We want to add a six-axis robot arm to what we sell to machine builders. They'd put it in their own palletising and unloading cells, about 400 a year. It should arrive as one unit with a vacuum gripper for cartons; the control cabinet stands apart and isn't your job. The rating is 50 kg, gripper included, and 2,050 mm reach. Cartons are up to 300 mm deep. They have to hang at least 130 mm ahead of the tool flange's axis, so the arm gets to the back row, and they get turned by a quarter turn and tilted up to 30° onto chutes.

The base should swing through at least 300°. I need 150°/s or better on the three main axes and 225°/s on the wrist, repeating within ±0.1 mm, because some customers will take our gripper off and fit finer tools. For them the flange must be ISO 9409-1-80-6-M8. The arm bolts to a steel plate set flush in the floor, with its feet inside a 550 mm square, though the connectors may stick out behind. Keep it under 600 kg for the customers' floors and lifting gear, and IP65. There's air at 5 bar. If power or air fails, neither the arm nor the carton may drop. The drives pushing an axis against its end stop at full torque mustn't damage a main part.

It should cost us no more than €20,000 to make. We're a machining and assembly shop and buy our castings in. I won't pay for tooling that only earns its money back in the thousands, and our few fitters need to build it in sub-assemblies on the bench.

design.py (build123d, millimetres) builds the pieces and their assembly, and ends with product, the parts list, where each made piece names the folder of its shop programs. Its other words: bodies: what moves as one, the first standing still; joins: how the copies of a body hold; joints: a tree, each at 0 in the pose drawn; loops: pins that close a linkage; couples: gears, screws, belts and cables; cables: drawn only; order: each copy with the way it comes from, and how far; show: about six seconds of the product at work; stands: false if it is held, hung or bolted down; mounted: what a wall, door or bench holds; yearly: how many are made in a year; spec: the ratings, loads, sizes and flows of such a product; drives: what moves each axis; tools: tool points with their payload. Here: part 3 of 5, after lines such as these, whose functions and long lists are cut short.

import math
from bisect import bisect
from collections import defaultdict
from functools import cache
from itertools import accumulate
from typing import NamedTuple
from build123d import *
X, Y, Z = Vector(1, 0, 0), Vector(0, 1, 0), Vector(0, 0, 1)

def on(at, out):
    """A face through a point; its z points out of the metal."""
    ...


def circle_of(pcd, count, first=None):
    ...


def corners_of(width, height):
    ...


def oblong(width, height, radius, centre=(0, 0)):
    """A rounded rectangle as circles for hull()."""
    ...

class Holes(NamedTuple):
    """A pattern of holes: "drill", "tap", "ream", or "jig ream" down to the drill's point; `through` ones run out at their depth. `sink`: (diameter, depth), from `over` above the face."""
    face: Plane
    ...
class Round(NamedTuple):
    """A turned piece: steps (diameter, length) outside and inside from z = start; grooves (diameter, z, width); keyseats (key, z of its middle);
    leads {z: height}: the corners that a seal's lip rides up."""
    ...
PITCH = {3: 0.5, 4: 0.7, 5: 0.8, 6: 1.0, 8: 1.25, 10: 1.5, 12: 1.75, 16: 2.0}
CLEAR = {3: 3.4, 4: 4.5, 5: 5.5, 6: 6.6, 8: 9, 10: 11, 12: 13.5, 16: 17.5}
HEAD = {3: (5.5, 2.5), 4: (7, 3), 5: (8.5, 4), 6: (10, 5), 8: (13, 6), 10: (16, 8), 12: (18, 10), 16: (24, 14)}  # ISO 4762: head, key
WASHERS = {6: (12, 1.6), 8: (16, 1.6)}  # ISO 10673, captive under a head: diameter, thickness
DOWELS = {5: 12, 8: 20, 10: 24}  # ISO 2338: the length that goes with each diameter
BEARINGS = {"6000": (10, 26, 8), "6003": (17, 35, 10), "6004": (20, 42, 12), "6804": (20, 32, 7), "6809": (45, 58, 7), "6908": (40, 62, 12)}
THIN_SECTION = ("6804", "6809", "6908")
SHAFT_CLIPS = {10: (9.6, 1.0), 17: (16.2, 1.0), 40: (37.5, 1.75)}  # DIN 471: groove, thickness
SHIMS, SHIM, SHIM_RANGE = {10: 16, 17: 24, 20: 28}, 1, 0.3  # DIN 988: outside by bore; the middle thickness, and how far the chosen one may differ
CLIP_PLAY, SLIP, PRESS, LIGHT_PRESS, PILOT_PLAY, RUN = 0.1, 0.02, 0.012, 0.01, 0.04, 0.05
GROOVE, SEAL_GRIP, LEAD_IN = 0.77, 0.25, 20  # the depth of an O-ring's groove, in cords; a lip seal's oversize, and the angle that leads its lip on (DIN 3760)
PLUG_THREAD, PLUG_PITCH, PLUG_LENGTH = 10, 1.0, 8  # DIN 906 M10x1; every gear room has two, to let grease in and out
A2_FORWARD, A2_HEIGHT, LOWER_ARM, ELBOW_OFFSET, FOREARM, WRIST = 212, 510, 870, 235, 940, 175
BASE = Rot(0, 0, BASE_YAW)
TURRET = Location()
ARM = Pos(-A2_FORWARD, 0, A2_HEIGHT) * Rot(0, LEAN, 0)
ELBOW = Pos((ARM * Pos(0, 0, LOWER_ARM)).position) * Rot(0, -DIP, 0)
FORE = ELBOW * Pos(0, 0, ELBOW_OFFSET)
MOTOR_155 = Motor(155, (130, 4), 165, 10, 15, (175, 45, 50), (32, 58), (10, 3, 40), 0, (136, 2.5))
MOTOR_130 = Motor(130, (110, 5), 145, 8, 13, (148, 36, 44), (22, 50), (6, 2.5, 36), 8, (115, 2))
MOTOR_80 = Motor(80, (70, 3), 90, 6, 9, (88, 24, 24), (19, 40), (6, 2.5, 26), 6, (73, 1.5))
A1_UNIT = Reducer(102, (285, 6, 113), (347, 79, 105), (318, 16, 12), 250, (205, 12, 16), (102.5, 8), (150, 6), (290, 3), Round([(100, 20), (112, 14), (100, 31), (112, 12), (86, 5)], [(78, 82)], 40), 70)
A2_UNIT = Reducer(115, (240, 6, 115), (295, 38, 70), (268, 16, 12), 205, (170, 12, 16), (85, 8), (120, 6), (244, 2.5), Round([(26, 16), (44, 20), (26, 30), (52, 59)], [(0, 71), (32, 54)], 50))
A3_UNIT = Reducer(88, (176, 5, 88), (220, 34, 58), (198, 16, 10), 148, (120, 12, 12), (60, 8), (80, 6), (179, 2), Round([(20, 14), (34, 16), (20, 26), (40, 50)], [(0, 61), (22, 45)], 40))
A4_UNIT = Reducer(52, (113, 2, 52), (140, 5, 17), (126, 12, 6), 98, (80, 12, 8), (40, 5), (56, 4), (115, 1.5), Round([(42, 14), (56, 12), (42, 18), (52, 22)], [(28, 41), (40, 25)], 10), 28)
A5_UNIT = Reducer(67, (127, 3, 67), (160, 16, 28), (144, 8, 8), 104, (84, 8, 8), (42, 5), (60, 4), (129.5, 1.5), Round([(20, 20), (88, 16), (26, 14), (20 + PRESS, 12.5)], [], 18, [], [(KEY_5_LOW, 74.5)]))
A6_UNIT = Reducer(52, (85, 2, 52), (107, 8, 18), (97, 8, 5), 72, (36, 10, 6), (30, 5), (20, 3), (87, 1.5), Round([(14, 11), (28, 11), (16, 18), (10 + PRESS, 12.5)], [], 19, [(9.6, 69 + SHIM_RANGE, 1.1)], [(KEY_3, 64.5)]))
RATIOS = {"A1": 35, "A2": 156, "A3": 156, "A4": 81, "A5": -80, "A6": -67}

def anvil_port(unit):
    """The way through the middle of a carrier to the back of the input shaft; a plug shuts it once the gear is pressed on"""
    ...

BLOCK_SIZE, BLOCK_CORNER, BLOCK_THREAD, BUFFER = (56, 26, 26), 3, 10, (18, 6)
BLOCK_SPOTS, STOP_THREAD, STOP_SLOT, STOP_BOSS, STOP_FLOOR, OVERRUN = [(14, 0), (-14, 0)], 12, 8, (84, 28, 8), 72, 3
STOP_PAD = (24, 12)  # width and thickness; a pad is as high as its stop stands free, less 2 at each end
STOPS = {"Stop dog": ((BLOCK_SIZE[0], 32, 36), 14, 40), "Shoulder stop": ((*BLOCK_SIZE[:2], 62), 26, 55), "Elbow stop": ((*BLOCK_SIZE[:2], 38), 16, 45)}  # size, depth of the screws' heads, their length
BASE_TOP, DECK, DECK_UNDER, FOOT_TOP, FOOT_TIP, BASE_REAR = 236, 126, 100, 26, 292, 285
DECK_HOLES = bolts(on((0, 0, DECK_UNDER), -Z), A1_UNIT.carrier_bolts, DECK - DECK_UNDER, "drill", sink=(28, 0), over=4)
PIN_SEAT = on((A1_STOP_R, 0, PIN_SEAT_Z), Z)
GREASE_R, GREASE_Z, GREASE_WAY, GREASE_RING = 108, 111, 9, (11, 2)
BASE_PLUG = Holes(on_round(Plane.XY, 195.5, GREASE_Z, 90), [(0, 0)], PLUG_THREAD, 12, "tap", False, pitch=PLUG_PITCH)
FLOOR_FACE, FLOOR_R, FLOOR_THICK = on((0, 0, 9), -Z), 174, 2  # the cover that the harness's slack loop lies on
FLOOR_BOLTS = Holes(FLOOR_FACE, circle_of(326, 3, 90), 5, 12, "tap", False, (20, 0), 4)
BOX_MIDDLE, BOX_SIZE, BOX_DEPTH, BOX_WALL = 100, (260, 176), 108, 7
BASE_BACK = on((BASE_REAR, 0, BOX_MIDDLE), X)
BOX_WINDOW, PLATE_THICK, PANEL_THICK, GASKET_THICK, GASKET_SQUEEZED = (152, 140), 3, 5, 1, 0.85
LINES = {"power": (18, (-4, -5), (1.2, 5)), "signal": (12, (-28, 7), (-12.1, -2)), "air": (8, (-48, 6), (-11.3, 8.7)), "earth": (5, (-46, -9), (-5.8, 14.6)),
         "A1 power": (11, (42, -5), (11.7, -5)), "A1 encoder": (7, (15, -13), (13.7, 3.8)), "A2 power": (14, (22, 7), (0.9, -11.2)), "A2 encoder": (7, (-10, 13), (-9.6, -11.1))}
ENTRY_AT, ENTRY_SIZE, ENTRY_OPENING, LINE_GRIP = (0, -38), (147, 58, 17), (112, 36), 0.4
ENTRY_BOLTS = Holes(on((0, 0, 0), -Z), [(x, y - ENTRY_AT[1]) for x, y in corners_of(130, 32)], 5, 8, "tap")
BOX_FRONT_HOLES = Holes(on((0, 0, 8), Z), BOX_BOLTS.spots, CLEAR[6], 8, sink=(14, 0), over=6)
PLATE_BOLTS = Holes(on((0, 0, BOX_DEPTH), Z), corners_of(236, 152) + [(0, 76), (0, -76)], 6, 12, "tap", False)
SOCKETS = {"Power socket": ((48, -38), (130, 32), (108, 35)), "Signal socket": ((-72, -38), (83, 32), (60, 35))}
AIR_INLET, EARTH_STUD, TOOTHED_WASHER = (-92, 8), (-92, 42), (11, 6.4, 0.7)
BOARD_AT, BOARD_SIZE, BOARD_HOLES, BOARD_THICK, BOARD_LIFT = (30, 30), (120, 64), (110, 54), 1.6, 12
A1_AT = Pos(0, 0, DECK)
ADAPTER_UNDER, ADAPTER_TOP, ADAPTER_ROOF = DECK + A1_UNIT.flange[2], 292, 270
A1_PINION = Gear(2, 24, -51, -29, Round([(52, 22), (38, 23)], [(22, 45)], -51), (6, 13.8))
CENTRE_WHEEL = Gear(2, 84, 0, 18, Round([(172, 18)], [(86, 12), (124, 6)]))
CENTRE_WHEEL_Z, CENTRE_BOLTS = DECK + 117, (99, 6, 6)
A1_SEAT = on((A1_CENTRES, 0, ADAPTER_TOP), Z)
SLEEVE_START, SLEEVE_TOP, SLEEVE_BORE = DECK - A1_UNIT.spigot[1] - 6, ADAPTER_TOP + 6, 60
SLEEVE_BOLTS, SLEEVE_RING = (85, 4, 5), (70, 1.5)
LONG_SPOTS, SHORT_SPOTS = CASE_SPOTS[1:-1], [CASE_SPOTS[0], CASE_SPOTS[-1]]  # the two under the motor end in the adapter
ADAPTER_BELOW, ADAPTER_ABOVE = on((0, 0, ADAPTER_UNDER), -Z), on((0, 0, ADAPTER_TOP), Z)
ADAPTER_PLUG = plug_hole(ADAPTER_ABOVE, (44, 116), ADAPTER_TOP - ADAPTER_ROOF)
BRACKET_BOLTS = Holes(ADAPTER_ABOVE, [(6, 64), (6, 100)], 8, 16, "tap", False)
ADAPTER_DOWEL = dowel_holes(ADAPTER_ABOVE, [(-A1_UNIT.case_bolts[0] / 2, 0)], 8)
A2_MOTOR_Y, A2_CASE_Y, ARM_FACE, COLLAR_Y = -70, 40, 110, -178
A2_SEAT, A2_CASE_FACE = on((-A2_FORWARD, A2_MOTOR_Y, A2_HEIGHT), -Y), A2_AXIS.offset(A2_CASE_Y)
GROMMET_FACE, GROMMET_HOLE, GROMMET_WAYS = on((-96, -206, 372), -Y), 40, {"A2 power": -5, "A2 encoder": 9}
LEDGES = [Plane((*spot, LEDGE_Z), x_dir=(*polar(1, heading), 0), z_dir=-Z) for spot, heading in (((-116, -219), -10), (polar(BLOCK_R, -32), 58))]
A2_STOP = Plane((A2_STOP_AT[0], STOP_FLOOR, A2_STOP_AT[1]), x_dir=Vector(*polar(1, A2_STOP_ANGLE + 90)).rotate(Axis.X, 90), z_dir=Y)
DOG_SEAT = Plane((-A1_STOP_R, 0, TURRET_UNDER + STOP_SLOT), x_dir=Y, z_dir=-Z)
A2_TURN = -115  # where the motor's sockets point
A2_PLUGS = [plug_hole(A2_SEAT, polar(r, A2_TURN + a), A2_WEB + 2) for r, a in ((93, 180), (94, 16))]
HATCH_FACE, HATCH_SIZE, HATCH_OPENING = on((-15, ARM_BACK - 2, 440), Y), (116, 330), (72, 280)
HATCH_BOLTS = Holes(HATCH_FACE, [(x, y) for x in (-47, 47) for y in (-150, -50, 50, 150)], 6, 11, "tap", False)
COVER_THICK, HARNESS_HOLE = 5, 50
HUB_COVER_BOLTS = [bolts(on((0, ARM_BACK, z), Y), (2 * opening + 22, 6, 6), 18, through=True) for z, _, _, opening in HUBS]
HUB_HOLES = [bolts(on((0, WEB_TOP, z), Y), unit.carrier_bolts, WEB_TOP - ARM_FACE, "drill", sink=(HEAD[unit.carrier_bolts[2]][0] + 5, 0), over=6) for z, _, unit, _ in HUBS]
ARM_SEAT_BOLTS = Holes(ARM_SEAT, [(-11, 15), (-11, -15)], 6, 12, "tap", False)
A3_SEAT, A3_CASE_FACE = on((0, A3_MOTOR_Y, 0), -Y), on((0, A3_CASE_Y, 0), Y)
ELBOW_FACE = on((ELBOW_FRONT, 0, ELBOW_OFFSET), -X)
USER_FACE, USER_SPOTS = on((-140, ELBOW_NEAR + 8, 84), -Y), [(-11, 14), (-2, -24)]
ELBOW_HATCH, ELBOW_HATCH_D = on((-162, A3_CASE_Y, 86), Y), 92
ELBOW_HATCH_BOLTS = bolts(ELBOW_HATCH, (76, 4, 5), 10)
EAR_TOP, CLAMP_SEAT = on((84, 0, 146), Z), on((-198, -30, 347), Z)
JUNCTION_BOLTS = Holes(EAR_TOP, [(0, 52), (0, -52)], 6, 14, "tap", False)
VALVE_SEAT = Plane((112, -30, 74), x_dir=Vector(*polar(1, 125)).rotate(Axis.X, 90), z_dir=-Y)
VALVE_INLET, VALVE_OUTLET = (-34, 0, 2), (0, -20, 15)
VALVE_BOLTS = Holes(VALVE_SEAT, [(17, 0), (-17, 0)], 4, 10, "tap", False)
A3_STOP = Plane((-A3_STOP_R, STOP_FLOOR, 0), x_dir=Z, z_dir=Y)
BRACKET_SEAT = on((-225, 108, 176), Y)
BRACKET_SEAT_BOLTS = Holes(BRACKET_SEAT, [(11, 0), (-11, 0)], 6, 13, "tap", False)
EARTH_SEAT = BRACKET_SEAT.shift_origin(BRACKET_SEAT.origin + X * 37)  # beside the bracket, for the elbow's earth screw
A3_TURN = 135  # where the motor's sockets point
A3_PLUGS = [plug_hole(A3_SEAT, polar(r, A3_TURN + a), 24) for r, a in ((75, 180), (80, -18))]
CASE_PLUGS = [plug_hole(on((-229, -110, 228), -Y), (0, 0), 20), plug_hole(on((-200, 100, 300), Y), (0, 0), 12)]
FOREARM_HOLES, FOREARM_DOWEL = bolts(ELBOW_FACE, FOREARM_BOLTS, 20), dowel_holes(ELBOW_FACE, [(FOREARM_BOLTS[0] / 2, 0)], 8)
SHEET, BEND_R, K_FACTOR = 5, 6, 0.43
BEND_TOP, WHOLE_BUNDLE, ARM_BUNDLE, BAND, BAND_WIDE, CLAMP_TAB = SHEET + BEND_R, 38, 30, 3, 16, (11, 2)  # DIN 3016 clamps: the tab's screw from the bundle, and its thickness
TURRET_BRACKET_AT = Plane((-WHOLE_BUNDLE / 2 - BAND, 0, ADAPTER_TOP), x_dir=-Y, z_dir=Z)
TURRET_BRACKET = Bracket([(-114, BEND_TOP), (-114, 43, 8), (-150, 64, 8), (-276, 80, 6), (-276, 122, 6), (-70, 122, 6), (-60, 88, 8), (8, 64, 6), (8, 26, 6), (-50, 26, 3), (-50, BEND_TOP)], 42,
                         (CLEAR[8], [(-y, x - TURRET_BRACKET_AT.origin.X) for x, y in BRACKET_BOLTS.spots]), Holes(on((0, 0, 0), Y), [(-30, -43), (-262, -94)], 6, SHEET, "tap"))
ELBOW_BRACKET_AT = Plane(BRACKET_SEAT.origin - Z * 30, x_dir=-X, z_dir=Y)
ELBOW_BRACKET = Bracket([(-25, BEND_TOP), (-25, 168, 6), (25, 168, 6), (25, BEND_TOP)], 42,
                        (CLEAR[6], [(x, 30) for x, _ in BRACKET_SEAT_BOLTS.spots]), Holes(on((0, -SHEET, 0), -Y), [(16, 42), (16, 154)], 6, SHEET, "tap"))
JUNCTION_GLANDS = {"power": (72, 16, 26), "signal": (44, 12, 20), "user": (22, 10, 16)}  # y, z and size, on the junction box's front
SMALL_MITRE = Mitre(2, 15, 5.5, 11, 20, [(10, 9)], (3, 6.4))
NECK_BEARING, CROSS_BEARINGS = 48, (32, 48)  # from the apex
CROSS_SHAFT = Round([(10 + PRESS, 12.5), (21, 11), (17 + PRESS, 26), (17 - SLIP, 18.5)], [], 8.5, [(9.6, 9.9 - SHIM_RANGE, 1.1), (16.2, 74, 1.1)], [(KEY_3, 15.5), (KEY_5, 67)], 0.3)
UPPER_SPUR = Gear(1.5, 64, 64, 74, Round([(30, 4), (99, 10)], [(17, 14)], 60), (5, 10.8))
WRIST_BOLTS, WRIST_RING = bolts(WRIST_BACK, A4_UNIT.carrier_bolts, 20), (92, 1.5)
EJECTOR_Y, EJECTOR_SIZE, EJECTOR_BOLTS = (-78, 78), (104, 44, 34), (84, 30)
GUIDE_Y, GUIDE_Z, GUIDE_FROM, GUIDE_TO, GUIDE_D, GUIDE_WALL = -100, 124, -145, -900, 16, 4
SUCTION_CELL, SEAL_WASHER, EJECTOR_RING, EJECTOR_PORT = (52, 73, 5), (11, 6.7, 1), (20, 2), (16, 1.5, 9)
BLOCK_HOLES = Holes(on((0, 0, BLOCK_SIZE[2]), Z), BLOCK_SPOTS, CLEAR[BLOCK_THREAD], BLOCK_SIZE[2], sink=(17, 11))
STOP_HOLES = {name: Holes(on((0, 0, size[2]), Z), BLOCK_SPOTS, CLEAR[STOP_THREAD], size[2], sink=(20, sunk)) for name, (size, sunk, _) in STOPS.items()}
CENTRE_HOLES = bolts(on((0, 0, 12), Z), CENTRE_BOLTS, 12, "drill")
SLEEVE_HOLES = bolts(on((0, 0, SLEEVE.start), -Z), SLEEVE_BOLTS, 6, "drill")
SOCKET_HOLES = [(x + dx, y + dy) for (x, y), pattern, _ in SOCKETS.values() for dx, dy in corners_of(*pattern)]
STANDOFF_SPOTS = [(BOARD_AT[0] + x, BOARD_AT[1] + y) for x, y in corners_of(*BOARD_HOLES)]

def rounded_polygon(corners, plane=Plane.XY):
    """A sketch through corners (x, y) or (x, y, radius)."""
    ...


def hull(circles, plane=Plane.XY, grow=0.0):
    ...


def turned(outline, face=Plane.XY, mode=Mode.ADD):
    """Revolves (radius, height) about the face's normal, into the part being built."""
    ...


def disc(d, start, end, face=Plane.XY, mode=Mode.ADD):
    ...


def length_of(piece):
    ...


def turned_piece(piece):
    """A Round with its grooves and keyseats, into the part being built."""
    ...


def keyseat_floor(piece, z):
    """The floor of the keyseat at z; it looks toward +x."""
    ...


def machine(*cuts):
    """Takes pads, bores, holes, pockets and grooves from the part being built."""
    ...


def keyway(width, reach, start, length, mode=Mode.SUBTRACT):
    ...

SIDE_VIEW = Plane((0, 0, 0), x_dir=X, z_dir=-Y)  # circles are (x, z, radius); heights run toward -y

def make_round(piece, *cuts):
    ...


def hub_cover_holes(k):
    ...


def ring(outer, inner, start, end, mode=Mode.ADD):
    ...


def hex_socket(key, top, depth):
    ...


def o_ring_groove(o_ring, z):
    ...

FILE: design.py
def make_entry_frame():
    """The frame's halves and the rubber insert of each line, drawn as one."""
    top = on((0, 0, ENTRY_SIZE[2]), Z)
    with BuildPart() as frame:
        extrude(hull(oblong(*ENTRY_SIZE[:2], 5)), ENTRY_SIZE[2])
        machine(Holes(top, [(x, y + ENTRY_AT[1]) for x, y in ENTRY_BOLTS.spots], CLEAR[5], ENTRY_SIZE[2]), *(Holes(top, [(x, -y)], d, ENTRY_SIZE[2]) for d, (x, y), _ in LINES.values()))
    return frame.part


def pad_height(name):
    return STOPS[name][0][2] - STOP_SLOT - 4


def make_stop_pad(name):
    with BuildPart() as pad:
        extrude(hull(oblong(STOP_PAD[0], pad_height(name), 2)), STOP_PAD[1])
    return pad.part


def make_end_cap():
    return make_round(Round([(58.3, 7)], [(56, 5), (0, 2)], edge=0.3))


def make_grease_plug():
    with BuildPart() as plug:
        turned_piece(Round([(PLUG_THREAD, PLUG_LENGTH)], [], -PLUG_LENGTH))
        hex_socket(5, 0, 4)
    return plug.part


def motor_sockets(motor):
    """The faces of the power and the encoder socket, with their thread."""
    stator, brake, encoder = motor.lengths
    large = motor.frame > 100
    return [(Plane((motor.frame / 2 + 3, 0, stator - (20 if large else 14)), x_dir=Z, z_dir=X), 20 if large else 17),
            (Plane((0.39 * motor.frame + 4, 0, stator + brake + encoder * 0.4), x_dir=Z, z_dir=X), 12)]


def socket_on(face, thread):
    disc(thread + 6, -9, 0, face)
    disc(thread, -6, 0, face, Mode.SUBTRACT)


def rotor_steps(motor):
    """The rotor's (diameter, from, to): journals, magnets, brake disc and code disc."""
    stator, brake, encoder = motor.lengths
    journal = motor.shaft[0] + 6
    return [(journal, -motor.pilot[1] - 1, 0.2 * stator), (0.5 * motor.frame, 0.2 * stator, 0.85 * stator), (journal, 0.85 * stator, stator + 0.4 * brake),
            (0.65 * motor.frame, stator + 0.4 * brake, stator + 0.55 * brake), (10, stator + 0.55 * brake, stator + brake + 0.25 * encoder), (0.35 * motor.frame, stator + brake + 0.25 * encoder, stator + brake + 0.25 * encoder + 2)]


def room_for(steps, gap):
    for d, start, end in steps:
        disc(d + 2 * gap, start - gap, end + gap, mode=Mode.SUBTRACT)


def make_stator(motor):
    stator, waist = motor.lengths[0], motor.pcd - HEAD[motor.screw][0] - 4
    with BuildPart() as part:
        with BuildSketch():
            Rectangle(motor.frame, motor.frame)
            Circle(motor.pcd / 2 + 1.3 * motor.screw, mode=Mode.INTERSECT)
            with Locations(circle_of(motor.pcd, 4)):
                Circle(CLEAR[motor.screw] / 2, mode=Mode.SUBTRACT)
        extrude(amount=motor.flange)
        for start, end, less in ((motor.flange, 0.25 * stator, 0), (0.25 * stator, 0.72 * stator, 3), (0.72 * stator, stator, 0)):
            with BuildSketch(Plane.XY.offset(start)):
                Rectangle(motor.frame - less, motor.frame - less)
                Rectangle(waist - less, waist - less, rotation=45, mode=Mode.INTERSECT)
            extrude(amount=end - start)
        turned([(0, -motor.pilot[1]), (motor.pilot[0] / 2 - 0.5, -motor.pilot[1]), (motor.pilot[0] / 2 - SLIP, 0.5 - motor.pilot[1]), (motor.pilot[0] / 2 - SLIP, 0), (0, 0)])
        socket_on(*motor_sockets(motor)[0])
        room_for(rotor_steps(motor)[:3], RUN)
        disc(0.5 * motor.frame + 2, 0.2 * stator, 0.85 * stator, mode=Mode.SUBTRACT)  # air gap
        for z in (0.2 * stator, 0.75 * stator):  # rooms of the winding heads
            ring(0.8 * motor.frame, 0.5 * motor.frame, z, z + 0.1 * stator, Mode.SUBTRACT)
        o_ring_groove(motor.o_ring, 0)
    return part.part


def shaft_key(d, key, middle):
    """A key (width, height over the shaft, length) as it comes fitted in a bought shaft."""
    with BuildSketch(Plane((0, 0, middle), x_dir=Z, z_dir=X)) as sketch:
        SlotOverall(key[2], key[0])
    extrude(sketch.sketch, d / 2 + key[1])


def make_rotor(motor):
    d, length = motor.shaft
    with BuildPart() as part:
        turned_piece(Round([(d, length - motor.pilot[1] - 1)], [], -length))
        disc(d, -motor.pilot[1] - 2, 0)
        for step in rotor_steps(motor):
            disc(*step)
        shaft_key(d, motor.key, motor.key[2] / 2 + 3 - length)
        if motor.end_thread:
            disc(motor.end_thread, -length, 20 - length, mode=Mode.SUBTRACT)
    return part.part


def make_brake(motor):
    stator, brake, _ = motor.lengths
    r = motor.pcd / 2 - HEAD[motor.screw][0] / 2 - 3
    with BuildPart() as part:
        turned([(0, stator), (r, stator), (r, stator + brake - 3), (r - 3, stator + brake), (0, stator + brake)])
        room_for(rotor_steps(motor)[2:5], 0.3)
    return part.part


def make_encoder(motor):
    start, length, r = sum(motor.lengths[:2]), motor.lengths[2], 0.39 * motor.frame
    with BuildPart() as part:
        turned([(0, start), (r, start), (r, start + length, 0.25 * length), (0, start + length)])
        socket_on(*motor_sockets(motor)[1])
        disc(2 * r - 14, start + 3, start + length - 4, mode=Mode.SUBTRACT)
        disc(12, start, start + 3, mode=Mode.SUBTRACT)
    return part.part


def plug_outlet(thread):
    """Where the cable leaves an angled plug."""
    return Vector(1.9 * thread, 0, 0.85 * thread)


def make_motor_plug(thread):
    outlet = plug_outlet(thread)
    with BuildPart() as plug:
        turned([(0, -5), (thread / 2, -5), (thread / 2, 0), (0.65 * thread, 0), (0.65 * thread, 1.5 * thread, 0.3 * thread), (0, 1.5 * thread)])
        turned([(0, 0), (0.5 * thread, 0), (0.5 * thread, 1.2 * thread), (0.58 * thread, 1.2 * thread), (0.58 * thread, outlet.X, 1), (0, outlet.X)], on((0, 0, outlet.Z), X))
    return plug.part


def races(unit):
    """The main bearings of a reducer: inner radius, width, and where each begins."""
    width = round(0.12 * unit.length)
    return unit.carrier / 2 - round(0.04 * unit.carrier), width, (round(0.38 * unit.length) - width, round(0.66 * unit.length))


def make_main_bearing(unit):
    inner, width, _ = races(unit)
    with BuildPart() as part:
        ring(unit.carrier + 2 * RUN, 2 * inner, 0, width)
    return part.part


def case_spots(unit):
    return circle_of(*unit.case_bolts[:2], 0 if unit is A6_UNIT else None)


def make_reducer_case(unit):
    (d, start, end), (flange, front, back), bore = unit.case, unit.flange, unit.carrier / 2 + RUN
    inner, width, (first, second) = races(unit)
    r = d / 2 - SLIP
    with BuildPart() as case:
        turned([(bore, start), (r - 1, start), (r, start + 1), (r, front), (flange / 2 - 0.5, front), (flange / 2, front + 0.5), (flange / 2, back - 0.5), (flange / 2 - 0.5, back), (r, back), (r, end - 1), (r - 1, end),
                (bore, end), (bore, second), (inner, second), (inner, first + width), (bore, first + width)])
        ring(unit.o_ring[0] + 2.4 * unit.o_ring[1], unit.o_ring[0] - 0.4 * unit.o_ring[1], back - GROOVE * unit.o_ring[1], back, Mode.SUBTRACT)
        thread = unit.case_bolts[2]
        machine(Holes(on((0, 0, back), Z), case_spots(unit), thread if unit is A4_UNIT else CLEAR[thread], back - front))
    return case.part


def input_steps(unit):
    ends = list(accumulate((length for _, length in unit.input.outside), initial=unit.input.start))
    return [(d, a, b) for (d, _), a, b in zip(unit.input.outside, ends, ends[1:])]


def carrier_depth(unit):
    return round(1.75 * unit.carrier_bolts[2] + 2)


def make_reducer_carrier(unit):
    (spigot, high), r, way = unit.spigot, unit.carrier / 2, unit.hollow / 2
    inner, width, (first, second) = races(unit)
    pcd, count, thread = unit.carrier_bolts
    with BuildPart() as carrier:
        turned([(way, -high), (spigot / 2 - 0.5, -high), (spigot / 2 - SLIP, 0.5 - high), (spigot / 2 - SLIP, 0), (r, 0), (r, first - RUN), (inner - RUN, first - RUN), (inner - RUN, second + width + RUN),
                (r, second + width + RUN), (r, unit.length), (way, unit.length)])
        room_for([step for step in input_steps(unit) if step[1] < unit.length], RUN)
        for spot in circle_of(pcd, count):
            disc(*((CLEAR[thread], 0, unit.length) if unit is A4_UNIT else (thread, 0, carrier_depth(unit))), Plane.XY.shift_origin((*spot, 0)), Mode.SUBTRACT)
        disc(unit.dowel[1], 0, DOWELS[unit.dowel[1]] / 2, Plane.XY.shift_origin((unit.dowel[0], 0, 0)), Mode.SUBTRACT)
        if unit is A4_UNIT:
            ring(WRIST_RING[0] + 2.4 * WRIST_RING[1], WRIST_RING[0] - 0.4 * WRIST_RING[1], 0, GROOVE * WRIST_RING[1], Mode.SUBTRACT)
        if unit in (A5_UNIT, A6_UNIT):
            machine(anvil_port(unit))
        if unit is A1_UNIT:
            way_in = Plane.XY.shift_origin((0, GREASE_R, 0))
            disc(GREASE_WAY, 0, unit.length, way_in, Mode.SUBTRACT)
            disc(GREASE_RING[0] + 2.3 * GREASE_RING[1], 0, GROOVE * GREASE_RING[1], way_in, Mode.SUBTRACT)
            disc(SLEEVE_RING[0] + 2.8 * SLEEVE_RING[1], -high, GROOVE * SLEEVE_RING[1] - high, mode=Mode.SUBTRACT)
            for spot in circle_of(*SLEEVE_BOLTS[:2]):
                disc(SLEEVE_BOLTS[2], -high, 12 - high, Plane.XY.shift_origin((*spot, 0)), Mode.SUBTRACT)
    return carrier.part


def make_reducer_input(unit):
    end = unit.input.start + length_of(unit.input)
    with BuildPart() as part:
        turned_piece(unit.input)
        if unit is A1_UNIT:
            for spot in CENTRE_HOLES.spots:
                disc(CENTRE_BOLTS[2], end - 16, end - 5, Plane.XY.shift_origin((*spot, 0)), Mode.SUBTRACT)
        elif unit.input.inside:
            (d, depth), (width, high) = unit.input.inside[-1], {32: MOTOR_155.key, 22: MOTOR_130.key, 40: (6, 1.5)}[unit.input.inside[-1][0]][:2]
            keyway(width, d / 2 + high + 0.3, end - depth, depth)
        elif unit is A5_UNIT:
            disc(6, end - 14, end, mode=Mode.SUBTRACT)
    return part.part


def make_bulkhead_socket(name):
    """A Han housing with its insert, on the plate's outer face."""
    _, pattern, (long, wide) = SOCKETS[name]
    with BuildPart() as socket:
        extrude(hull(oblong(pattern[0] + 10, 43, 4)), 5)
        extrude(hull(oblong(pattern[0] - 10, 41, 6)), 28)
        extrude(hull(oblong(long - 2, wide - 2, 3)), -18)
        extrude(hull(oblong(long + 2, wide - 3, 3), Plane.XY.offset(14)), 14, mode=Mode.SUBTRACT)
        machine(Holes(on((0, 0, 5), Z), corners_of(*pattern), CLEAR[4], 5))
    return socket.part


def make_fitting(thread, length, body, height, way=0):
    """A round fitting that screws in at z = 0: an air inlet, a socket, a silencer."""
    return make_round(Round([(thread, length), (body, height)], [(way, length + height)] if way else [], -length, edge=0.8))


def make_user_socket():
    return make_round(Round([(20, 14), (27, 4), (24, 10)], [(0, 20), (17, 8)], -14, edge=0.8))


def make_junction_box():
    with BuildPart() as box:
        extrude(rounded_polygon([(-24, 0), (50, 0, 8), (52, 62, 14), (26, 86, 14), (-24, 86, 16)], SIDE_VIEW.offset(-102)), 144, dir=-Y)
        for y, z, size in JUNCTION_GLANDS.values():
            turned([(0, -2), (size / 2, -2), (size / 2, 5), (size / 2 - 1.5, 5), (size / 2 - 1.5, 14, 2), (0, 14)], on((-24, y, z), -X))
        extrude(hull(oblong(36, 30, 5, (0, -47))), 6)
        for x, y in JUNCTION_BOLTS.spots:
            disc(CLEAR[6], 0, 6, Plane.XY.shift_origin((x, y, 0)), Mode.SUBTRACT)
            disc(14, 6, 90, Plane.XY.shift_origin((x, y, 0)), Mode.SUBTRACT)
    return box.part


def make_valve():
    with BuildPart() as valve:
        extrude(hull(oblong(50, 22, 3)), 30)
        disc(13, -20, 0, on(VALVE_OUTLET, -Y))
        disc(10, VALVE_INLET[0], 0, on((0, 0, 15), X))
        disc(13, VALVE_INLET[2], 23, Plane.XY.shift_origin((VALVE_INLET[0], 0, 0)))  # swivel elbow of the inlet
        machine(Holes(on((0, 0, 30), Z), VALVE_BOLTS.spots, CLEAR[4], 30))
    return valve.part


def ejector_ports():
    """The threaded exhaust and air inlet."""
    return on((-EJECTOR_SIZE[0] / 2, 0, EJECTOR_SIZE[2] / 2), -X), on((0, 0, EJECTOR_SIZE[2]), Z)


def make_blanking_plug():
    with BuildPart() as plug:
        turned_piece(Round([(EJECTOR_PORT[0], 8), (21, 3)], [], -8))
        hex_socket(8, 3, 6)
    return plug.part


def make_ejector():
    length, width, height = EJECTOR_SIZE
    with BuildPart() as ejector:
        extrude(hull(oblong(length, width, 4)), height)
        fillet(ejector.faces().sort_by(Axis.Z)[-1].edges(), 2)
        disc(15, height - 2, height + 10, Plane.XY.shift_origin((28, 0, 0)))  # push-in port of the link
        for port in ejector_ports():
            disc(EJECTOR_PORT[0], -EJECTOR_PORT[2], 0, port, Mode.SUBTRACT)
        disc(16, 0, 10, mode=Mode.SUBTRACT)
        o_ring_groove(EJECTOR_RING, 0)
        machine(Holes(on((0, 0, height), Z), corners_of(*EJECTOR_BOLTS), CLEAR[4], height, sink=(8, 5)))
    return ejector.part


def make_coupling():
    """A coupling on the guide tube's end, which stops at z = 0."""
    return make_round(Round([(21, 16), (23, 6), (18, 12)], [(GUIDE_D, 16), (9, 18)], -16, edge=1))


# ================================================================ where each copy sits, and the order in which it comes
PIECES, PLACES, BODIES, JOINS, COUPLES, GEAR_JOINTS, LOOPS = {}, defaultdict(list), defaultdict(list), [], [], [], []
ORANGE, GREY, BLACK = "#ec7230 paint", "#4c535b paint", "#16181b paint"
PAINTED_OVER = [(6, 80), (4, 12), (8, 35)]  # the screws of wrist and forearm, which are painted as a unit


def made(name, material, finish, **more):
    PIECES[name] = {"folder": name.lower().replace(" ", "_"), "material": material, "finish": finish, **more}
    return name


def bought(name, what, finish=None, **more):
    PIECES[name] = {"bought": what, **({"finish": finish} if finish else {}), **more}
    return name


def thread(male, d, start, end, pitch=None):
    return {"male": male, "d": d, "pitch": pitch or PITCH[d], "from": list(start), "to": list(end)}


def place(frame, face=Plane.XY):
    return frame * face.location


def fit(name, body, *places):
    """Sets copies of a piece on a body, and gives their names."""
    copies = [f"{name}-{len(PLACES[name]) + k + 1}" for k in range(len(places))]
    PLACES[name] += places
    BODIES[body] += copies
    return copies


def point(frame, *at):
    return [round(v, 3) for v in (frame * Pos(*at)).position]


def way(frame, direction=Z):
    return [round(v, 6) for v in (frame * Pos(direction)).position - frame.position]


def put(copies, frame=None, travel=0, direction=Z):
    return {"put": copies, **({"from": way(frame, direction), "travel": travel} if travel else {})}


def group(name, steps, frame=None, travel=0, direction=Z):
    return [{"group": name, "steps": steps}, put(["@" + name], frame, travel, direction)]


def screws(d, length, body, face, spots, washer=False):
    """Socket screws whose heads bear on a face: class 12.9, with threadlocker. In aluminium they are set only to the torque of class 8.8 (M6 10 kN, M8 18 kN),
    and those that carry a link reach 2 d into it and have a hard, captive washer on it."""
    name, finish = f"Screw M{d}x{length}" + " with washer" * washer, ORANGE if (d, length) in PAINTED_OVER else "blackened steel"
    if washer:
        bought(name, f"socket cap screw M{d}x{length} with captive hardened washer, ISO 10644", finish, material="steel", threads=[thread(True, d, (0, 0, 0), (0, 0, WASHERS[d][1] - length))])
    else:
        bought(name, f"ISO4762 M{d}x{length}", finish)
    return put(fit(name, body, *(face * Pos(spot) for spot in spots)), face, length + 5)


def from_the_side(d, length, body, face, spots):
    """Screws round a tube: each half comes in from its side."""
    steps = [(side, screws(d, length, body, face, [spot for spot in spots if spot[1] * side > 0], True)) for side in (1, -1)]
    return [{"put": step["put"], "path": [way(face, Z * step["travel"]), way(face, Y * side * 150)]} for side, step in steps]


def screws_in(holes, frame, d, length, body, washer=False):
    """Socket screws in their clearance holes."""
    return screws(d, length, body, place(frame, holes.face.offset(-holes.sink[1] if holes.sink else 0)), holes.spots, washer)


def join(how, a, b):
    JOINS.extend([x, b[0], how] for x in a)
    return a


def o_ring(size, body, face, side=1):
    """An O-ring in its groove, which lies on one side of a face."""
    bore, cord = size
    return fit(bought(f"O-ring {bore}x{cord}", f"ORING {bore}x{cord}", "black rubber", material="rubber NBR"), body, face * Pos(0, 0, side * GROOVE * cord / 2))


def grease_plugs(frame, body, *ports):
    bought("Grease plug", "DIN 906 taper plug M10x1, coated with sealant", "zinc steel", material="steel", grams=4, threads=[thread(True, PLUG_THREAD, (0, 0, 0), (0, 0, -PLUG_LENGTH), PLUG_PITCH)])
    faces = [place(frame, port.face) * Pos(*port.spots[0], -0.5) for port in ports]
    return [put(fit("Grease plug", body, face), face, 10) for face in faces]


def dowels(d, spots, body, face, host):
    """Dowels pressed half their length into a face."""
    name = bought(f"Dowel {d}x{DOWELS[d]}", f"ISO2338 {d}x{DOWELS[d]}")
    return put(join("press", fit(name, body, *(face * Pos(*spot, -DOWELS[d] / 2) for spot in spots)), host), face, DOWELS[d])


def shim(bore, body, face, thick=SHIM):
    return fit(bought(f"Shim {bore}x{SHIMS[bore]}x{thick}", f"DIN 988 shim ring {bore}x{SHIMS[bore]}x{thick}", "steel", material="steel"), body, face)


def bush(name, body, face, host, how="snap"):
    bought(name, f"slit rubber cable bush ({name.lower()})", "black rubber", material="rubber EPDM")
    return put(join(how, fit(name, body, face), host), face, 30)


def gasket(name, body, face):
    """A rubber sheet on a face, drawn at its free thickness in the middle of the gap that it is squeezed to."""
    return put(fit(made(name, "rubber NBR", "black rubber"), body, face * Pos(0, 0, (GASKET_SQUEEZED - GASKET_THICK) / 2)), face, 15)


def toothed_washer(body, face):
    return fit(bought("Toothed washer", "DIN 6798 toothed lock washer M6", "zinc steel", material="spring steel"), body, face)


def lip_seal(size, body, face, host):
    name = bought("Lip seal {}x{}x{}".format(*size), "DIN 3760 lip seal {}x{}x{} NBR".format(*size), "black rubber", material="rubber NBR")
    return join("press", fit(name, body, face), host)


def bearing(size, face, inner, outer):
    """A ball bearing on z = 0 of face; inner and outer: (body, the copy that the ring is pressed on or in, if it is)."""
    what = "ball bearing {}-2RS {}x{}x{}".format(size, *BEARINGS[size]) if size in THIN_SECTION else f"BEARING {size}"
    rings = []
    for side, (body, host) in (("inner", inner), ("outer", outer)):
        rings += fit(bought(f"Bearing {size} {side}", what, "steel"), body, face)
        if host:
            join("press", rings[-1:], host)
    return rings


def circlip(d, body, face, inside=False):
    name = bought(f"{'Bore' if inside else 'Shaft'} circlip {d}", f"DIN {472 if inside else 471} circlip {d}", "blackened steel", material="spring steel", flexible=True)
    return fit(name, body, face)


def key(shaft, k, body, frame):
    (width, height, length, _), z = shaft.keyseats[k]
    floor = place(frame, keyseat_floor(shaft, z))
    return put(fit(bought(f"Key {width}x{height}x{length}", f"DIN 6885 parallel key {width}x{height}x{length}", "steel", material="steel C45"), body, floor), floor, 30)


def end_screw(body, face, d, length):
    """A thick washer on a face, and the screw that draws it down."""
    washer = bought(f"End washer M{d}", f"shaft end washer {d + 0.4}x{4 * d + 1}x3, 350 HV", "blackened steel", material="steel")
    return [put(fit(washer, body, face), face, 20), screws(d, length, body, face * Pos(0, 0, 3), [(0, 0)])]


def hinge(name, on_body, moves, frame, direction=Z, **more):
    return {"name": name, "type": "hinge", "on": on_body, "moves": moves, "at": point(frame, 0, 0, 0), "axis": way(frame, direction), **more}


def held(axis):
    """While one axis of the wrist runs, the controller holds the others."""
    return {other: 0 for other in RATIOS if other != axis}


def turning(body, on_body, frame):
    GEAR_JOINTS.append(hinge(body, on_body, body, frame))


def keyed(hub, shaft_body, shaft, k, frame):
    """A key that ties a hub to its shaft, where the two turn on different links: through it, one axis adds its turn to the next one's motor."""
    (_, height, _, depth), z = shaft.keyseats[k]
    floor = place(frame, keyseat_floor(shaft, z))
    LOOPS.append({"between": [shaft_body, hub], "type": "slot", "at": point(floor, 0, 0, (depth + height) / 2), "axis": way(floor), "along": way(frame)})


def meshed(frame, teeth, origin, axis, mate_teeth):
    """The frame of a gear on `axis` that meshes with the gear in `frame`, and the turns that it makes for one of that."""
    a, origin, axis = Plane(frame), Vector(origin), Vector(axis)
    toward = lambda o, z, other: ((other - o) - z * (other - o).dot(z)).normalized()
    here, there = toward(a.origin, a.z_dir, origin + axis), toward(origin, axis, a.origin + a.z_dir)
    ratio = round(a.z_dir.cross(here).dot(axis.cross(there))) * teeth / mate_teeth
    spin = math.degrees(math.atan2(a.x_dir.dot(a.z_dir.cross(here)), a.x_dir.dot(here)))
    return Plane(origin, there, axis).location * Rot(0, 0, ratio * spin + 180 / mate_teeth), ratio


def couple(follows, drive, ratio, follower, driver, **more):
    COUPLES.append({"follows": follows, "drive": drive, "ratio": ratio, "between": [follower[0], driver[0]], **more})


MOTORS = {  # name: sizes, rating, grams of stator, rotor, brake and encoder
    "Motor 155": (MOTOR_155, "AC servo motor 400 V 4.5 kW 21.5 Nm, 1.4 Nm/A, 56 Nm peak, 4500 rpm at most, 155 flange, with PTC thermal protector, 24 V brake 35 Nm and absolute encoder", (15500, 4800, 2800, 500)),
    "Motor 130": (MOTOR_130, "AC servo motor 400 V 3 kW 9.55 Nm, 5000 rpm at most, 130 flange, with PTC thermal protector, 24 V brake 16 Nm and absolute encoder", (8600, 2600, 1700, 400)),
    "Motor 80": (MOTOR_80, "AC servo motor 400 V 1 kW 3.18 Nm, 5000 rpm at most, 80 flange, with PTC thermal protector, 24 V brake 3.8 Nm and absolute encoder", (2500, 750, 550, 150)),
}
PLUGS = {20: "angled, keyed power plug M20x1, 630 V 45 A", 17: "angled, keyed power plug M17x1, 630 V 14 A", 12: "angled encoder plug M12x1, A-coded, 60 V 2 A"}
MOTOR_COPIES, OUTLETS = {}, {}

def servo(axis, name, body, seat, rotor_frame, headings, pinion=None):
    """A motor with its O-ring, pinion, screws and plugs. headings: where the two cables leave, in degrees from the motor's tail."""
    motor, what, grams = MOTORS[name]
    sockets, (_, length), rotor_body = motor_sockets(motor), motor.shaft, f"{axis} rotor"
    plugged = [[thread(False, d, face.origin, face.origin - face.z_dir * 6, 1)] for face, d in sockets]
    tapped = [thread(False, motor.end_thread, (0, 0, -length), (0, 0, 20 - length))] if motor.end_thread else []
    stator = fit(bought(f"{name} stator", what, BLACK, grams=grams[0], threads=plugged[0]), body, seat)
    rotor = fit(bought(f"{name} rotor", what, "steel", grams=grams[1], threads=tapped), rotor_body, rotor_frame)
    brake = fit(bought(f"{name} brake", what, BLACK, grams=grams[2]), body, seat)
    encoder = fit(bought(f"{name} encoder", what, "black plastic", grams=grams[3], threads=plugged[1]), body, seat)
    turning(rotor_body, body, rotor_frame)
    steps = [put(stator + rotor + brake + encoder), put(o_ring(motor.o_ring, body, seat), seat, length + 10, -Z)]
    gear = []
    if pinion:
        gear_name, washer_z, screw_length = pinion
        gear = fit(gear_name, rotor_body, rotor_frame)
        steps += [put(gear, seat, length + 10, -Z), *end_screw(rotor_body, place(rotor_frame, on((0, 0, washer_z), -Z)), motor.end_thread, screw_length)]
    steps = group(f"{axis} motor", steps, seat, 420 if axis == "A1" else 180)
    steps.append(screws(motor.screw, {6: 20, 8: 25, 10: 30}[motor.screw], body, seat * Pos(0, 0, motor.flange), circle_of(motor.pcd, 4)))
    for use, (face, d), heading in zip(("power", "encoder"), sockets, headings):
        plug = bought(f"Motor plug M{d}", PLUGS[d], "nickel", material="zinc", grams=d * d // 4, threads=[thread(True, d, (0, 0, 0), (0, 0, -5), 1)])
        at = place(seat, face) * Rot(0, 0, heading)
        steps.append(put(fit(plug, body, at), at, 12))
        OUTLETS[axis, use] = [body, point(at, plug_outlet(d)), way(at, -X)]
    MOTOR_COPIES[axis] = stator, rotor, gear
    return steps


REDUCERS = {  # sizes, rating, grams of case, carrier and input
    "A1": (A1_UNIT, "hollow cycloidal reducer, size 200, 35:1, 1960 Nm", (23000, 28000, 3000)),
    "A2": (A2_UNIT, "two-stage cycloidal reducer, size 380, 156:1, 3720 Nm", (16500, 25500, 1000)),
    "A3": (A3_UNIT, "two-stage cycloidal reducer, size 125, 156:1, 1225 Nm", (5800, 8000, 500)),
    "A4": (A4_UNIT, "hollow cycloidal reducer with crossed-roller bearing, size 140, 81:1, 268 Nm", (1600, 2000, 500)),
    "A5": (A5_UNIT, "strain wave reducer with crossed-roller bearing, size 40, 80:1, 369 Nm", (2300, 1900, 700)),
    "A6": (A6_UNIT, "cycloidal reducer with roller main bearings, size 110, 67:1, 122 Nm, 244 Nm peak, 400 Nm of tilt", (1000, 1100, 100)),
}
UNIT_COPIES = {}


def reducer(axis, case, carrier, drive):
    """A reducer with its O-ring and dowel; case, carrier, drive: (body, frame). Gives the steps that ready it."""
    unit, what, grams = REDUCERS[axis]
    tapped = lambda spots, d, start, end: [thread(False, d, (*spot, start), (*spot, end)) for spot in spots]
    end, (pcd, count, d) = unit.input.start + length_of(unit.input), unit.carrier_bolts
    in_case = tapped(case_spots(unit), unit.case_bolts[2], unit.flange[2], unit.flange[1]) if axis == "A4" else []
    in_carrier = tapped(circle_of(pcd, count), d, 0, carrier_depth(unit)) if axis != "A4" else []
    in_input = {"A1": tapped(CENTRE_HOLES.spots, CENTRE_BOLTS[2], end - 5, end - 16), "A5": tapped([(0, 0)], 6, end, end - 14)}.get(axis, [])
    if axis == "A1":
        in_carrier += tapped(SLEEVE_HOLES.spots, SLEEVE_BOLTS[2], -unit.spigot[1], 12 - unit.spigot[1])
    if axis in ("A5", "A6"):
        in_carrier.append(thread(False, PLUG_THREAD, anvil_port(unit).face.origin, (0, 0, unit.input.start - RUN), PLUG_PITCH))
    parts = [fit(bought(f"{axis} reducer {part}", what, finish, grams=g, threads=threads), *where)
             for part, finish, g, threads, where in zip(("case", "carrier", "input"), (ORANGE, ORANGE, "steel") if axis == "A4" else ("steel",) * 3, grams, (in_case, in_carrier, in_input), (case, carrier, drive))]
    rings = fit(bought(f"{axis} main bearing", what, "steel"), case[0], *(case[1] * Pos(0, 0, z) for z in races(unit)[2]))
    UNIT_COPIES[axis] = parts
    couple(drive[0], axis, RATIOS[axis], parts[2], parts[1], unit=True)
    return [put(sum(parts, []) + rings), put(o_ring(unit.o_ring, case[0], case[1] * Pos(0, 0, unit.flange[2]), -1), case[1], unit.length + 60),
            dowels(unit.dowel[1], [(unit.dowel[0], 0)], carrier[0], carrier[1] * Rot(180, 0, 0), parts[1])]


def case_screws(axis, body, frame, length, spots=None):
    unit = REDUCERS[axis][0]
    return screws(unit.case_bolts[2], length, body, place(frame, on((0, 0, unit.flange[1]), -Z)), spots or case_spots(unit))


def buffer_block(seat, body):
    block = fit(made("Buffer block", "steel C45", "#8f7a2e zinc steel"), body, seat)
    steps = [put(block)]
    for side in (X, -X):
        face = place(seat, on((side.X * (BLOCK_SIZE[0] / 2 + BUFFER[1]), 0, BLOCK_SIZE[2] / 2), side))
        steps.append(put(join("glue", fit(bought("Buffer", "polyurethane buffer pad {}x{}".format(*BUFFER), "black rubber", material="TPU"), body, face), block), face, 10))
    return [*group(block[0], steps, seat, 45), screws_in(BLOCK_HOLES, seat, BLOCK_THREAD, 30, body)]


def end_stop(name, seat, body, padded=True):
    (length, _, height), _, screw = STOPS[name]
    block = fit(made(name, "steel C45", "blackened steel" if padded else ORANGE), body, seat)
    steps = [put(block)]
    for side in (X, -X) * padded:
        pad = bought(f"{name} pad", f"polyurethane buffer pad {STOP_PAD[0]}x{pad_height(name)}x{STOP_PAD[1]}, 95 Shore A", "black rubber", material="TPU")
        face = place(seat, on((side.X * length / 2, 0, (height + STOP_SLOT) / 2), side))
        steps.append(put(join("glue", fit(pad, body, face), block), face, 10))
    return [*(group(block[0], steps, seat, 45) if padded else [put(block, seat, 45)]), screws_in(STOP_HOLES[name], seat, STOP_THREAD, screw, body)]


def clamp_at(frame, holes, k, turn):
    return place(frame, holes.face) * Pos(holes.spots[k]) * Rot(0, 0, turn)


def cable_clamp(d, body, at):
    name = bought(f"Cable clamp {d}", f"DIN 3016 clamp {d}x15 with rubber lining", "zinc steel", material="steel", grams=d)
    return [put(fit(name, body, at), at, 20), screws(6, 10, body, at * Pos(0, 0, CLAMP_TAB[1]), [(0, 0)])]


BRACKETS = place(TURRET, TURRET_BRACKET_AT), place(ELBOW, ELBOW_BRACKET_AT)
TURRET_CLAMPS = [clamp_at(BRACKETS[0], TURRET_BRACKET.taps, k, turn) for k, turn in enumerate((0, -90))]
ELBOW_CLAMPS, ARM_CLAMP = [clamp_at(BRACKETS[1], ELBOW_BRACKET.taps, k, 180) for k in (0, 1)], clamp_at(ARM, ARM_SEAT_BOLTS, 0, 0)


def swivel():
    """Base, A1 and the turret. The base stands on a trestle while its underside is worked on."""
    base = fit(made("Base", "cast iron", GREY), "base", BASE)
    turret = fit(made("Turret", "ductile iron", ORANGE), "turret", TURRET)
    adapter = fit(made("A1 adapter", "aluminium A356", "aluminium"), "turret", TURRET)
    wheel_at, top, pin_at, floor = Pos(0, 0, CENTRE_WHEEL_Z), place(TURRET, ADAPTER_ABOVE), place(BASE, PIN_SEAT), place(BASE, FLOOR_FACE)
    wheel = fit(made("Centre wheel", "case-hardening steel 16MnCr5", "steel"), "A1 input", wheel_at)
    turning("A1 input", "turret", A1_AT)
    unit = reducer("A1", ("turret", A1_AT), ("base", BASE * A1_AT), ("A1 input", A1_AT)) + [put(wheel, TURRET, 20), screws_in(CENTRE_HOLES, wheel_at, 6, 20, "A1 input")]
    lid = [put(adapter), dowels(ADAPTER_DOWEL.d, ADAPTER_DOWEL.spots, "turret", top, adapter), *grease_plugs(TURRET, "turret", ADAPTER_PLUG)]
    hung = [put(turret), *group("adapter", lid, TURRET, 90, -Z), *group("A1 reducer", unit, TURRET, 90, -Z), case_screws("A1", "turret", A1_AT, 110, LONG_SPOTS), case_screws("A1", "turret", A1_AT, 45, SHORT_SPOTS),
            put(o_ring(GREASE_RING, "base", BASE * Pos(0, GREASE_R, DECK)), BASE, 15, -Z),
            *end_stop("Stop dog", place(TURRET, DOG_SEAT), "turret", False), *(step for ledge in LEDGES for step in buffer_block(place(TURRET, ledge), "turret"))]
    rotor, ratio = meshed(wheel_at, CENTRE_WHEEL.teeth, A1_SEAT.origin, Z, A1_PINION.teeth)
    pin = join("press", fit(made("Stop pin", "structural steel S355", "blackened steel"), "base", pin_at), base)
    tyre = join("press", fit(bought("Pin buffer", "polyurethane spring tube 40x28x36, 95 Shore A", "black rubber", material="TPU"), "base", pin_at), pin)
    tube, liner = fit(made("Cable sleeve", "steel C45", "steel"), "base", BASE), bought("Sleeve bush", f"polyamide edge bush for cables, for a {SLEEVE_BORE} bore", "black plastic", material="PA6")
    sleeve = [put(tube), *(put(join("press", fit(liner, "base", end), tube), end, 20) for end in (place(BASE, on((0, 0, SLEEVE_TOP), Z)), place(BASE, on((0, 0, SLEEVE_START), -Z)))),
              put(o_ring(SLEEVE_RING, "base", BASE * Pos(0, 0, DECK - A1_UNIT.spigot[1])), BASE, 200)]
    bracket = [put(fit(made("Turret bracket", "mild steel S235", "zinc steel"), "turret", BRACKETS[0])), *cable_clamp(WHOLE_BUNDLE, "turret", TURRET_CLAMPS[0]), *cable_clamp(ARM_BUNDLE, "turret", TURRET_CLAMPS[1])]
    steps = [put(base), put(pin, pin_at, 100), put(tyre, pin_at, 50), *grease_plugs(BASE, "base", BASE_PLUG), *group("turret", hung, TURRET, 160), screws_in(DECK_HOLES, BASE, 16, 50, "base"),
             *group("sleeve", sleeve, BASE, 320, -Z), screws_in(SLEEVE_HOLES, BASE, 5, 16, "base"),
             put(fit(made("Base cover", "mild steel S235", "zinc steel"), "base", floor), floor, 20), screws(5, 12, "base", floor * Pos(0, 0, FLOOR_THICK), FLOOR_BOLTS.spots),
             {"put": lip_seal((70, 85, 8), "turret", place(TURRET, on((0, 0, ADAPTER_TOP), -Z)), adapter), "path": [[0, 0, 62], [0, 280, 0]]},
             {"group": "turret bracket", "steps": bracket}, {"put": ["@turret bracket"], "path": [[0, 0, 52], [0, 260, 0]]}, screws(8, 16, "turret", top * Pos(0, 0, SHEET), BRACKET_BOLTS.spots),
             *servo("A1", "Motor 130", "turret", place(TURRET, A1_SEAT) * Rot(0, 0, 90), rotor, (-120, -120), (made("A1 pinion", "case-hardening steel 16MnCr5", "steel"), A1_PINION.start, 20))]
    couple("A1 rotor", "A1 input", ratio, MOTOR_COPIES["A1"][2], wheel)
    return steps + [bush("Turret bush", "turret", place(TURRET, GROMMET_FACE), turret, "press"), *end_stop("Shoulder stop", place(TURRET, A2_STOP), "turret")]


BOX_FRAME = place(BASE, BASE_BACK.offset(GASKET_SQUEEZED))
PLATE_FRAME = BOX_FRAME * Pos(0, 0, BOX_DEPTH + GASKET_SQUEEZED)
BOARD_FRAME = PLATE_FRAME * Pos(*BOARD_AT, PANEL_THICK - BOARD_LIFT) * Rot(180, 0, 0)


def connector_box():
    """The box at the base's back, with the sockets and the battery board."""
    back, outer, earth = place(BASE, BASE_BACK), PLATE_FRAME * Pos(0, 0, PANEL_THICK), PLATE_FRAME * Pos(EARTH_STUD) * Rot(0, 180, 0)
    plate, behind = fit(made("Connector plate", "aluminium 5052-H32", GREY), "base", PLATE_FRAME), place(BOX_FRAME, ENTRY_BOLTS.face)
    standoffs = fit(bought("Standoff", f"STANDOFF M3x{BOARD_LIFT}"), "base", *(outer * Pos(spot) * Rot(0, 180, 0) for spot in STANDOFF_SPOTS))
    ratings = {"Power socket": ("Han 24B bulkhead socket with gasket, modules 9 x 40 A 690 V, 12 x 16 A 500 V and 17 x 10 A for the brakes, PE, keyed", 480), "Signal socket": ("Han 10B bulkhead socket with gasket, 75 x 4 A, keyed", 260)}
    sockets = [fit(bought(name, what, "#9a9da0 paint", material="aluminium", grams=grams), "base", outer * Pos(SOCKETS[name][0]))[0] for name, (what, grams) in ratings.items()]
    inlet = bought("Air inlet", "push-in bulkhead fitting M14x1 with sealing ring, 8 mm, 10 bar", "nickel", material="brass", grams=35, threads=[thread(True, 14, (0, 0, 0), (0, 0, -16), 1)])
    nut = bought("Inlet nut", "lock nut M14x1, 19 across flats", "nickel", material="brass", threads=[thread(False, 14, (0, 0, 0), (0, 0, 5), 1)])
    entry = bought("Entry frame", "split cable entry frame, size 24B, with gasket and clamping inserts, IP65", "black plastic", material="PA6-GF30", grams=130)
    fitted = [put(plate), put(join("press", standoffs, plate), outer, 15), put(fit(made("Battery board", "FR4", "green"), "base", BOARD_FRAME), BOARD_FRAME, 20),
              screws(3, 8, "base", BOARD_FRAME * Pos(0, 0, BOARD_THICK), corners_of(*BOARD_HOLES)), put(sockets, outer, 25), screws(4, 10, "base", outer * Pos(0, 0, 5), SOCKET_HOLES),
              put(fit(inlet, "base", outer * Pos(AIR_INLET)), outer, 20), put(fit(nut, "base", PLATE_FRAME * Pos(AIR_INLET) * Rot(0, 180, 0)), earth, 20), screws(6, 16, "base", outer, [EARTH_STUD]),
              put(toothed_washer("base", earth), earth, 20), put(fit(bought("Earth nut", "ISO4032 M6"), "base", earth * Pos(0, 0, TOOTHED_WASHER[2])), earth, 20)]
    box = [put(fit(made("Connector box", "aluminium A356", GREY), "base", BOX_FRAME)), put(fit(entry, "base", behind * Pos(0, -ENTRY_AT[1])), behind, 20),
           screws(5, 25, "base", behind * Pos(0, 0, ENTRY_SIZE[2]), ENTRY_BOLTS.spots)]
    return [gasket("Entry gasket", "base", back), *group("connector box", box, BOX_FRAME, 40), screws_in(BOX_FRONT_HOLES, BOX_FRAME, 6, 20, "base"),
            gasket("Plate gasket", "base", BOX_FRAME * Pos(0, 0, BOX_DEPTH)), *group("connector plate", fitted, outer, 40), screws(6, 16, "base", outer, PLATE_BOLTS.spots)]


def shoulder():
    """A2 and the lower arm."""
    case, carrier = place(TURRET, on((-A2_FORWARD, ARM_FACE, A2_HEIGHT), -Y)), place(ARM, on((0, ARM_FACE, 0), -Y))
    seat = place(TURRET, A2_SEAT) * Rot(0, 0, A2_TURN)
    return [*group("A2 reducer", reducer("A2", ("turret", case), ("lower arm", carrier), ("A2 rotor", case * Rot(0, 0, A2_TURN))), TURRET, 130, Y), case_screws("A2", "turret", case, 55),
            put(fit(made("Lower arm", "ductile iron", ORANGE), "lower arm", ARM), ARM, 60, Y), screws_in(HUB_HOLES[0], ARM, 16, 55, "lower arm"),
            *grease_plugs(TURRET, "turret", *A2_PLUGS), *servo("A2", "Motor 155", "turret", seat, seat, (-60, -105))]


JUNCTION, VALVE = place(ELBOW, EAR_TOP), place(ELBOW, VALVE_SEAT)


def elbow():
    """A3 and the elbow housing."""
    case, carrier = place(ELBOW, on((0, ARM_FACE, 0), -Y)), place(ARM, on((0, ARM_FACE, LOWER_ARM), -Y))
    seat, hatch, user = place(ELBOW, A3_SEAT) * Rot(0, 0, A3_TURN), place(ELBOW, ELBOW_HATCH), place(ELBOW, USER_FACE)
    housing = fit(made("Elbow housing", "aluminium A356", ORANGE), "elbow", ELBOW)
    cover = fit(made("Elbow cover", "aluminium 5052-H32", ORANGE), "elbow", hatch)
    socket = bought("User socket", "round panel socket M20x1.5, 6 x 4 A, keyed", "black plastic", material="PA6", grams=25, threads=[thread(True, 20, (0, 0, 0), (0, 0, -14), 1.5)])
    fitted = [put(housing), *group("A3 reducer", reducer("A3", ("elbow", case), ("lower arm", carrier), ("A3 rotor", case * Rot(0, 0, A3_TURN))), ELBOW, 110, Y), case_screws("A3", "elbow", case, 45),
              put(fit(socket, "elbow", *(user * Pos(spot) for spot in USER_SPOTS)), user, 25), put(cover, hatch, 60), screws(5, 10, "elbow", hatch * Pos(0, 0, PLATE_THICK), ELBOW_HATCH_BOLTS.spots),
              bush("Elbow bush", "elbow", hatch * Pos(0, 0, PLATE_THICK), cover), *grease_plugs(ELBOW, "elbow", *A3_PLUGS, *CASE_PLUGS),
              dowels(FOREARM_DOWEL.d, FOREARM_DOWEL.spots, "elbow", place(ELBOW, ELBOW_FACE), housing),
              *end_stop("Elbow stop", place(ELBOW, A3_STOP), "elbow")]
    return [*group("elbow", fitted, ELBOW, 60, -Y), screws_in(HUB_HOLES[1], ARM, 12, 45, "lower arm"), *servo("A3", "Motor 130", "elbow", seat, seat, (100, 125))]


def arm_covers():
    """The harness's clamps and the earth screws on arm and elbow, and the covers."""
    hatch, seat = place(ARM, HATCH_FACE), place(ELBOW, BRACKET_SEAT)
    bracket = [put(fit(made("Elbow bracket", "mild steel S235", "zinc steel"), "elbow", BRACKETS[1])), *(step for at in ELBOW_CLAMPS for step in cable_clamp(ARM_BUNDLE, "elbow", at))]
    steps = [*group("elbow bracket", bracket, seat, 30), screws(6, 16, "elbow", seat * Pos(0, 0, SHEET), BRACKET_SEAT_BOLTS.spots),
             *cable_clamp(ARM_BUNDLE, "lower arm", ARM_CLAMP)]
    for body, earth in (("lower arm", clamp_at(ARM, ARM_SEAT_BOLTS, 1, 0)), ("elbow", place(ELBOW, EARTH_SEAT))):
        steps += [put(toothed_washer(body, earth), earth, 100), screws(6, 10, body, earth * Pos(0, 0, TOOTHED_WASHER[2]), [(0, 0)])]
    for k, name in enumerate(("Shoulder cover", "Upper hub cover")):
        face = place(ARM, HUB_COVER_BOLTS[k].face)
        cover = fit(made(name, "aluminium 6061-T6", ORANGE), "lower arm", face)
        steps += [put(cover, face, 20), screws_in(hub_cover_holes(k), face, 6, 16, "lower arm"), bush("Harness bush", "lower arm", face * Pos(0, 0, COVER_THICK), cover)]
    return steps + [put(fit(made("Arm cover", "aluminium 5052-H32", ORANGE), "lower arm", hatch), hatch, 20), screws(6, 12, "lower arm", hatch * Pos(0, 0, PLATE_THICK), HATCH_BOLTS.spots)]


SHAFTS = place(FORE, on((0, 0, 0), X))
GEAR_STEEL, MITRE_CLIP = "case-hardening steel 16MnCr5", SMALL_MITRE.front - SHIM_RANGE - SHAFT_CLIPS[10][1]


def along(frame, z):
    return frame * Pos(0, 0, z)


def cross_shaft(body, host_body, frame, spur, spur_body):
    """A cross shaft with its mitre and bearings. Gives its mitre, its spur gear, the steps that put it in, and those that fit the spur gear."""
    shaft = fit(made("Cross shaft", "alloy steel 42CrMo4", "steel"), body, frame)
    mitre, gear = fit(made("Small mitre", GEAR_STEEL, "steel"), body, frame), fit(made(spur, GEAR_STEEL, "steel"), spur_body, frame)
    first, second = (bearing("6003", along(frame, z), (body, shaft), (host_body, None)) for z in CROSS_BEARINGS)
    turning(body, host_body, along(frame, CROSS_BEARINGS[0]))
    clip = along(frame, CROSS_BEARINGS[1] + BEARINGS["6003"][2])
    built = [put(shaft), put(shim(10, body, along(frame, SMALL_MITRE.back)), frame, 20, -Z), key(CROSS_SHAFT, 0, body, frame), put(join("press", mitre, shaft), frame, 20, -Z),
             put(circlip(10, body, along(frame, MITRE_CLIP)), frame, 10, -Z), put(first, frame, 50), put(fit(made("Bearing spacer", "steel C45", "steel"), body, frame), frame, 40), put(second, frame, 35),
             put(shim(17, body, clip, 2), frame, 25), key(CROSS_SHAFT, 1, body, frame)]
    seated = [*group(body, built, frame, 80), put(circlip(35, host_body, clip, True), frame, 30)]
    return mitre, gear, seated, [put(gear, frame, 30), put(circlip(17, body, along(frame, UPPER_SPUR.end)), frame, 10)]
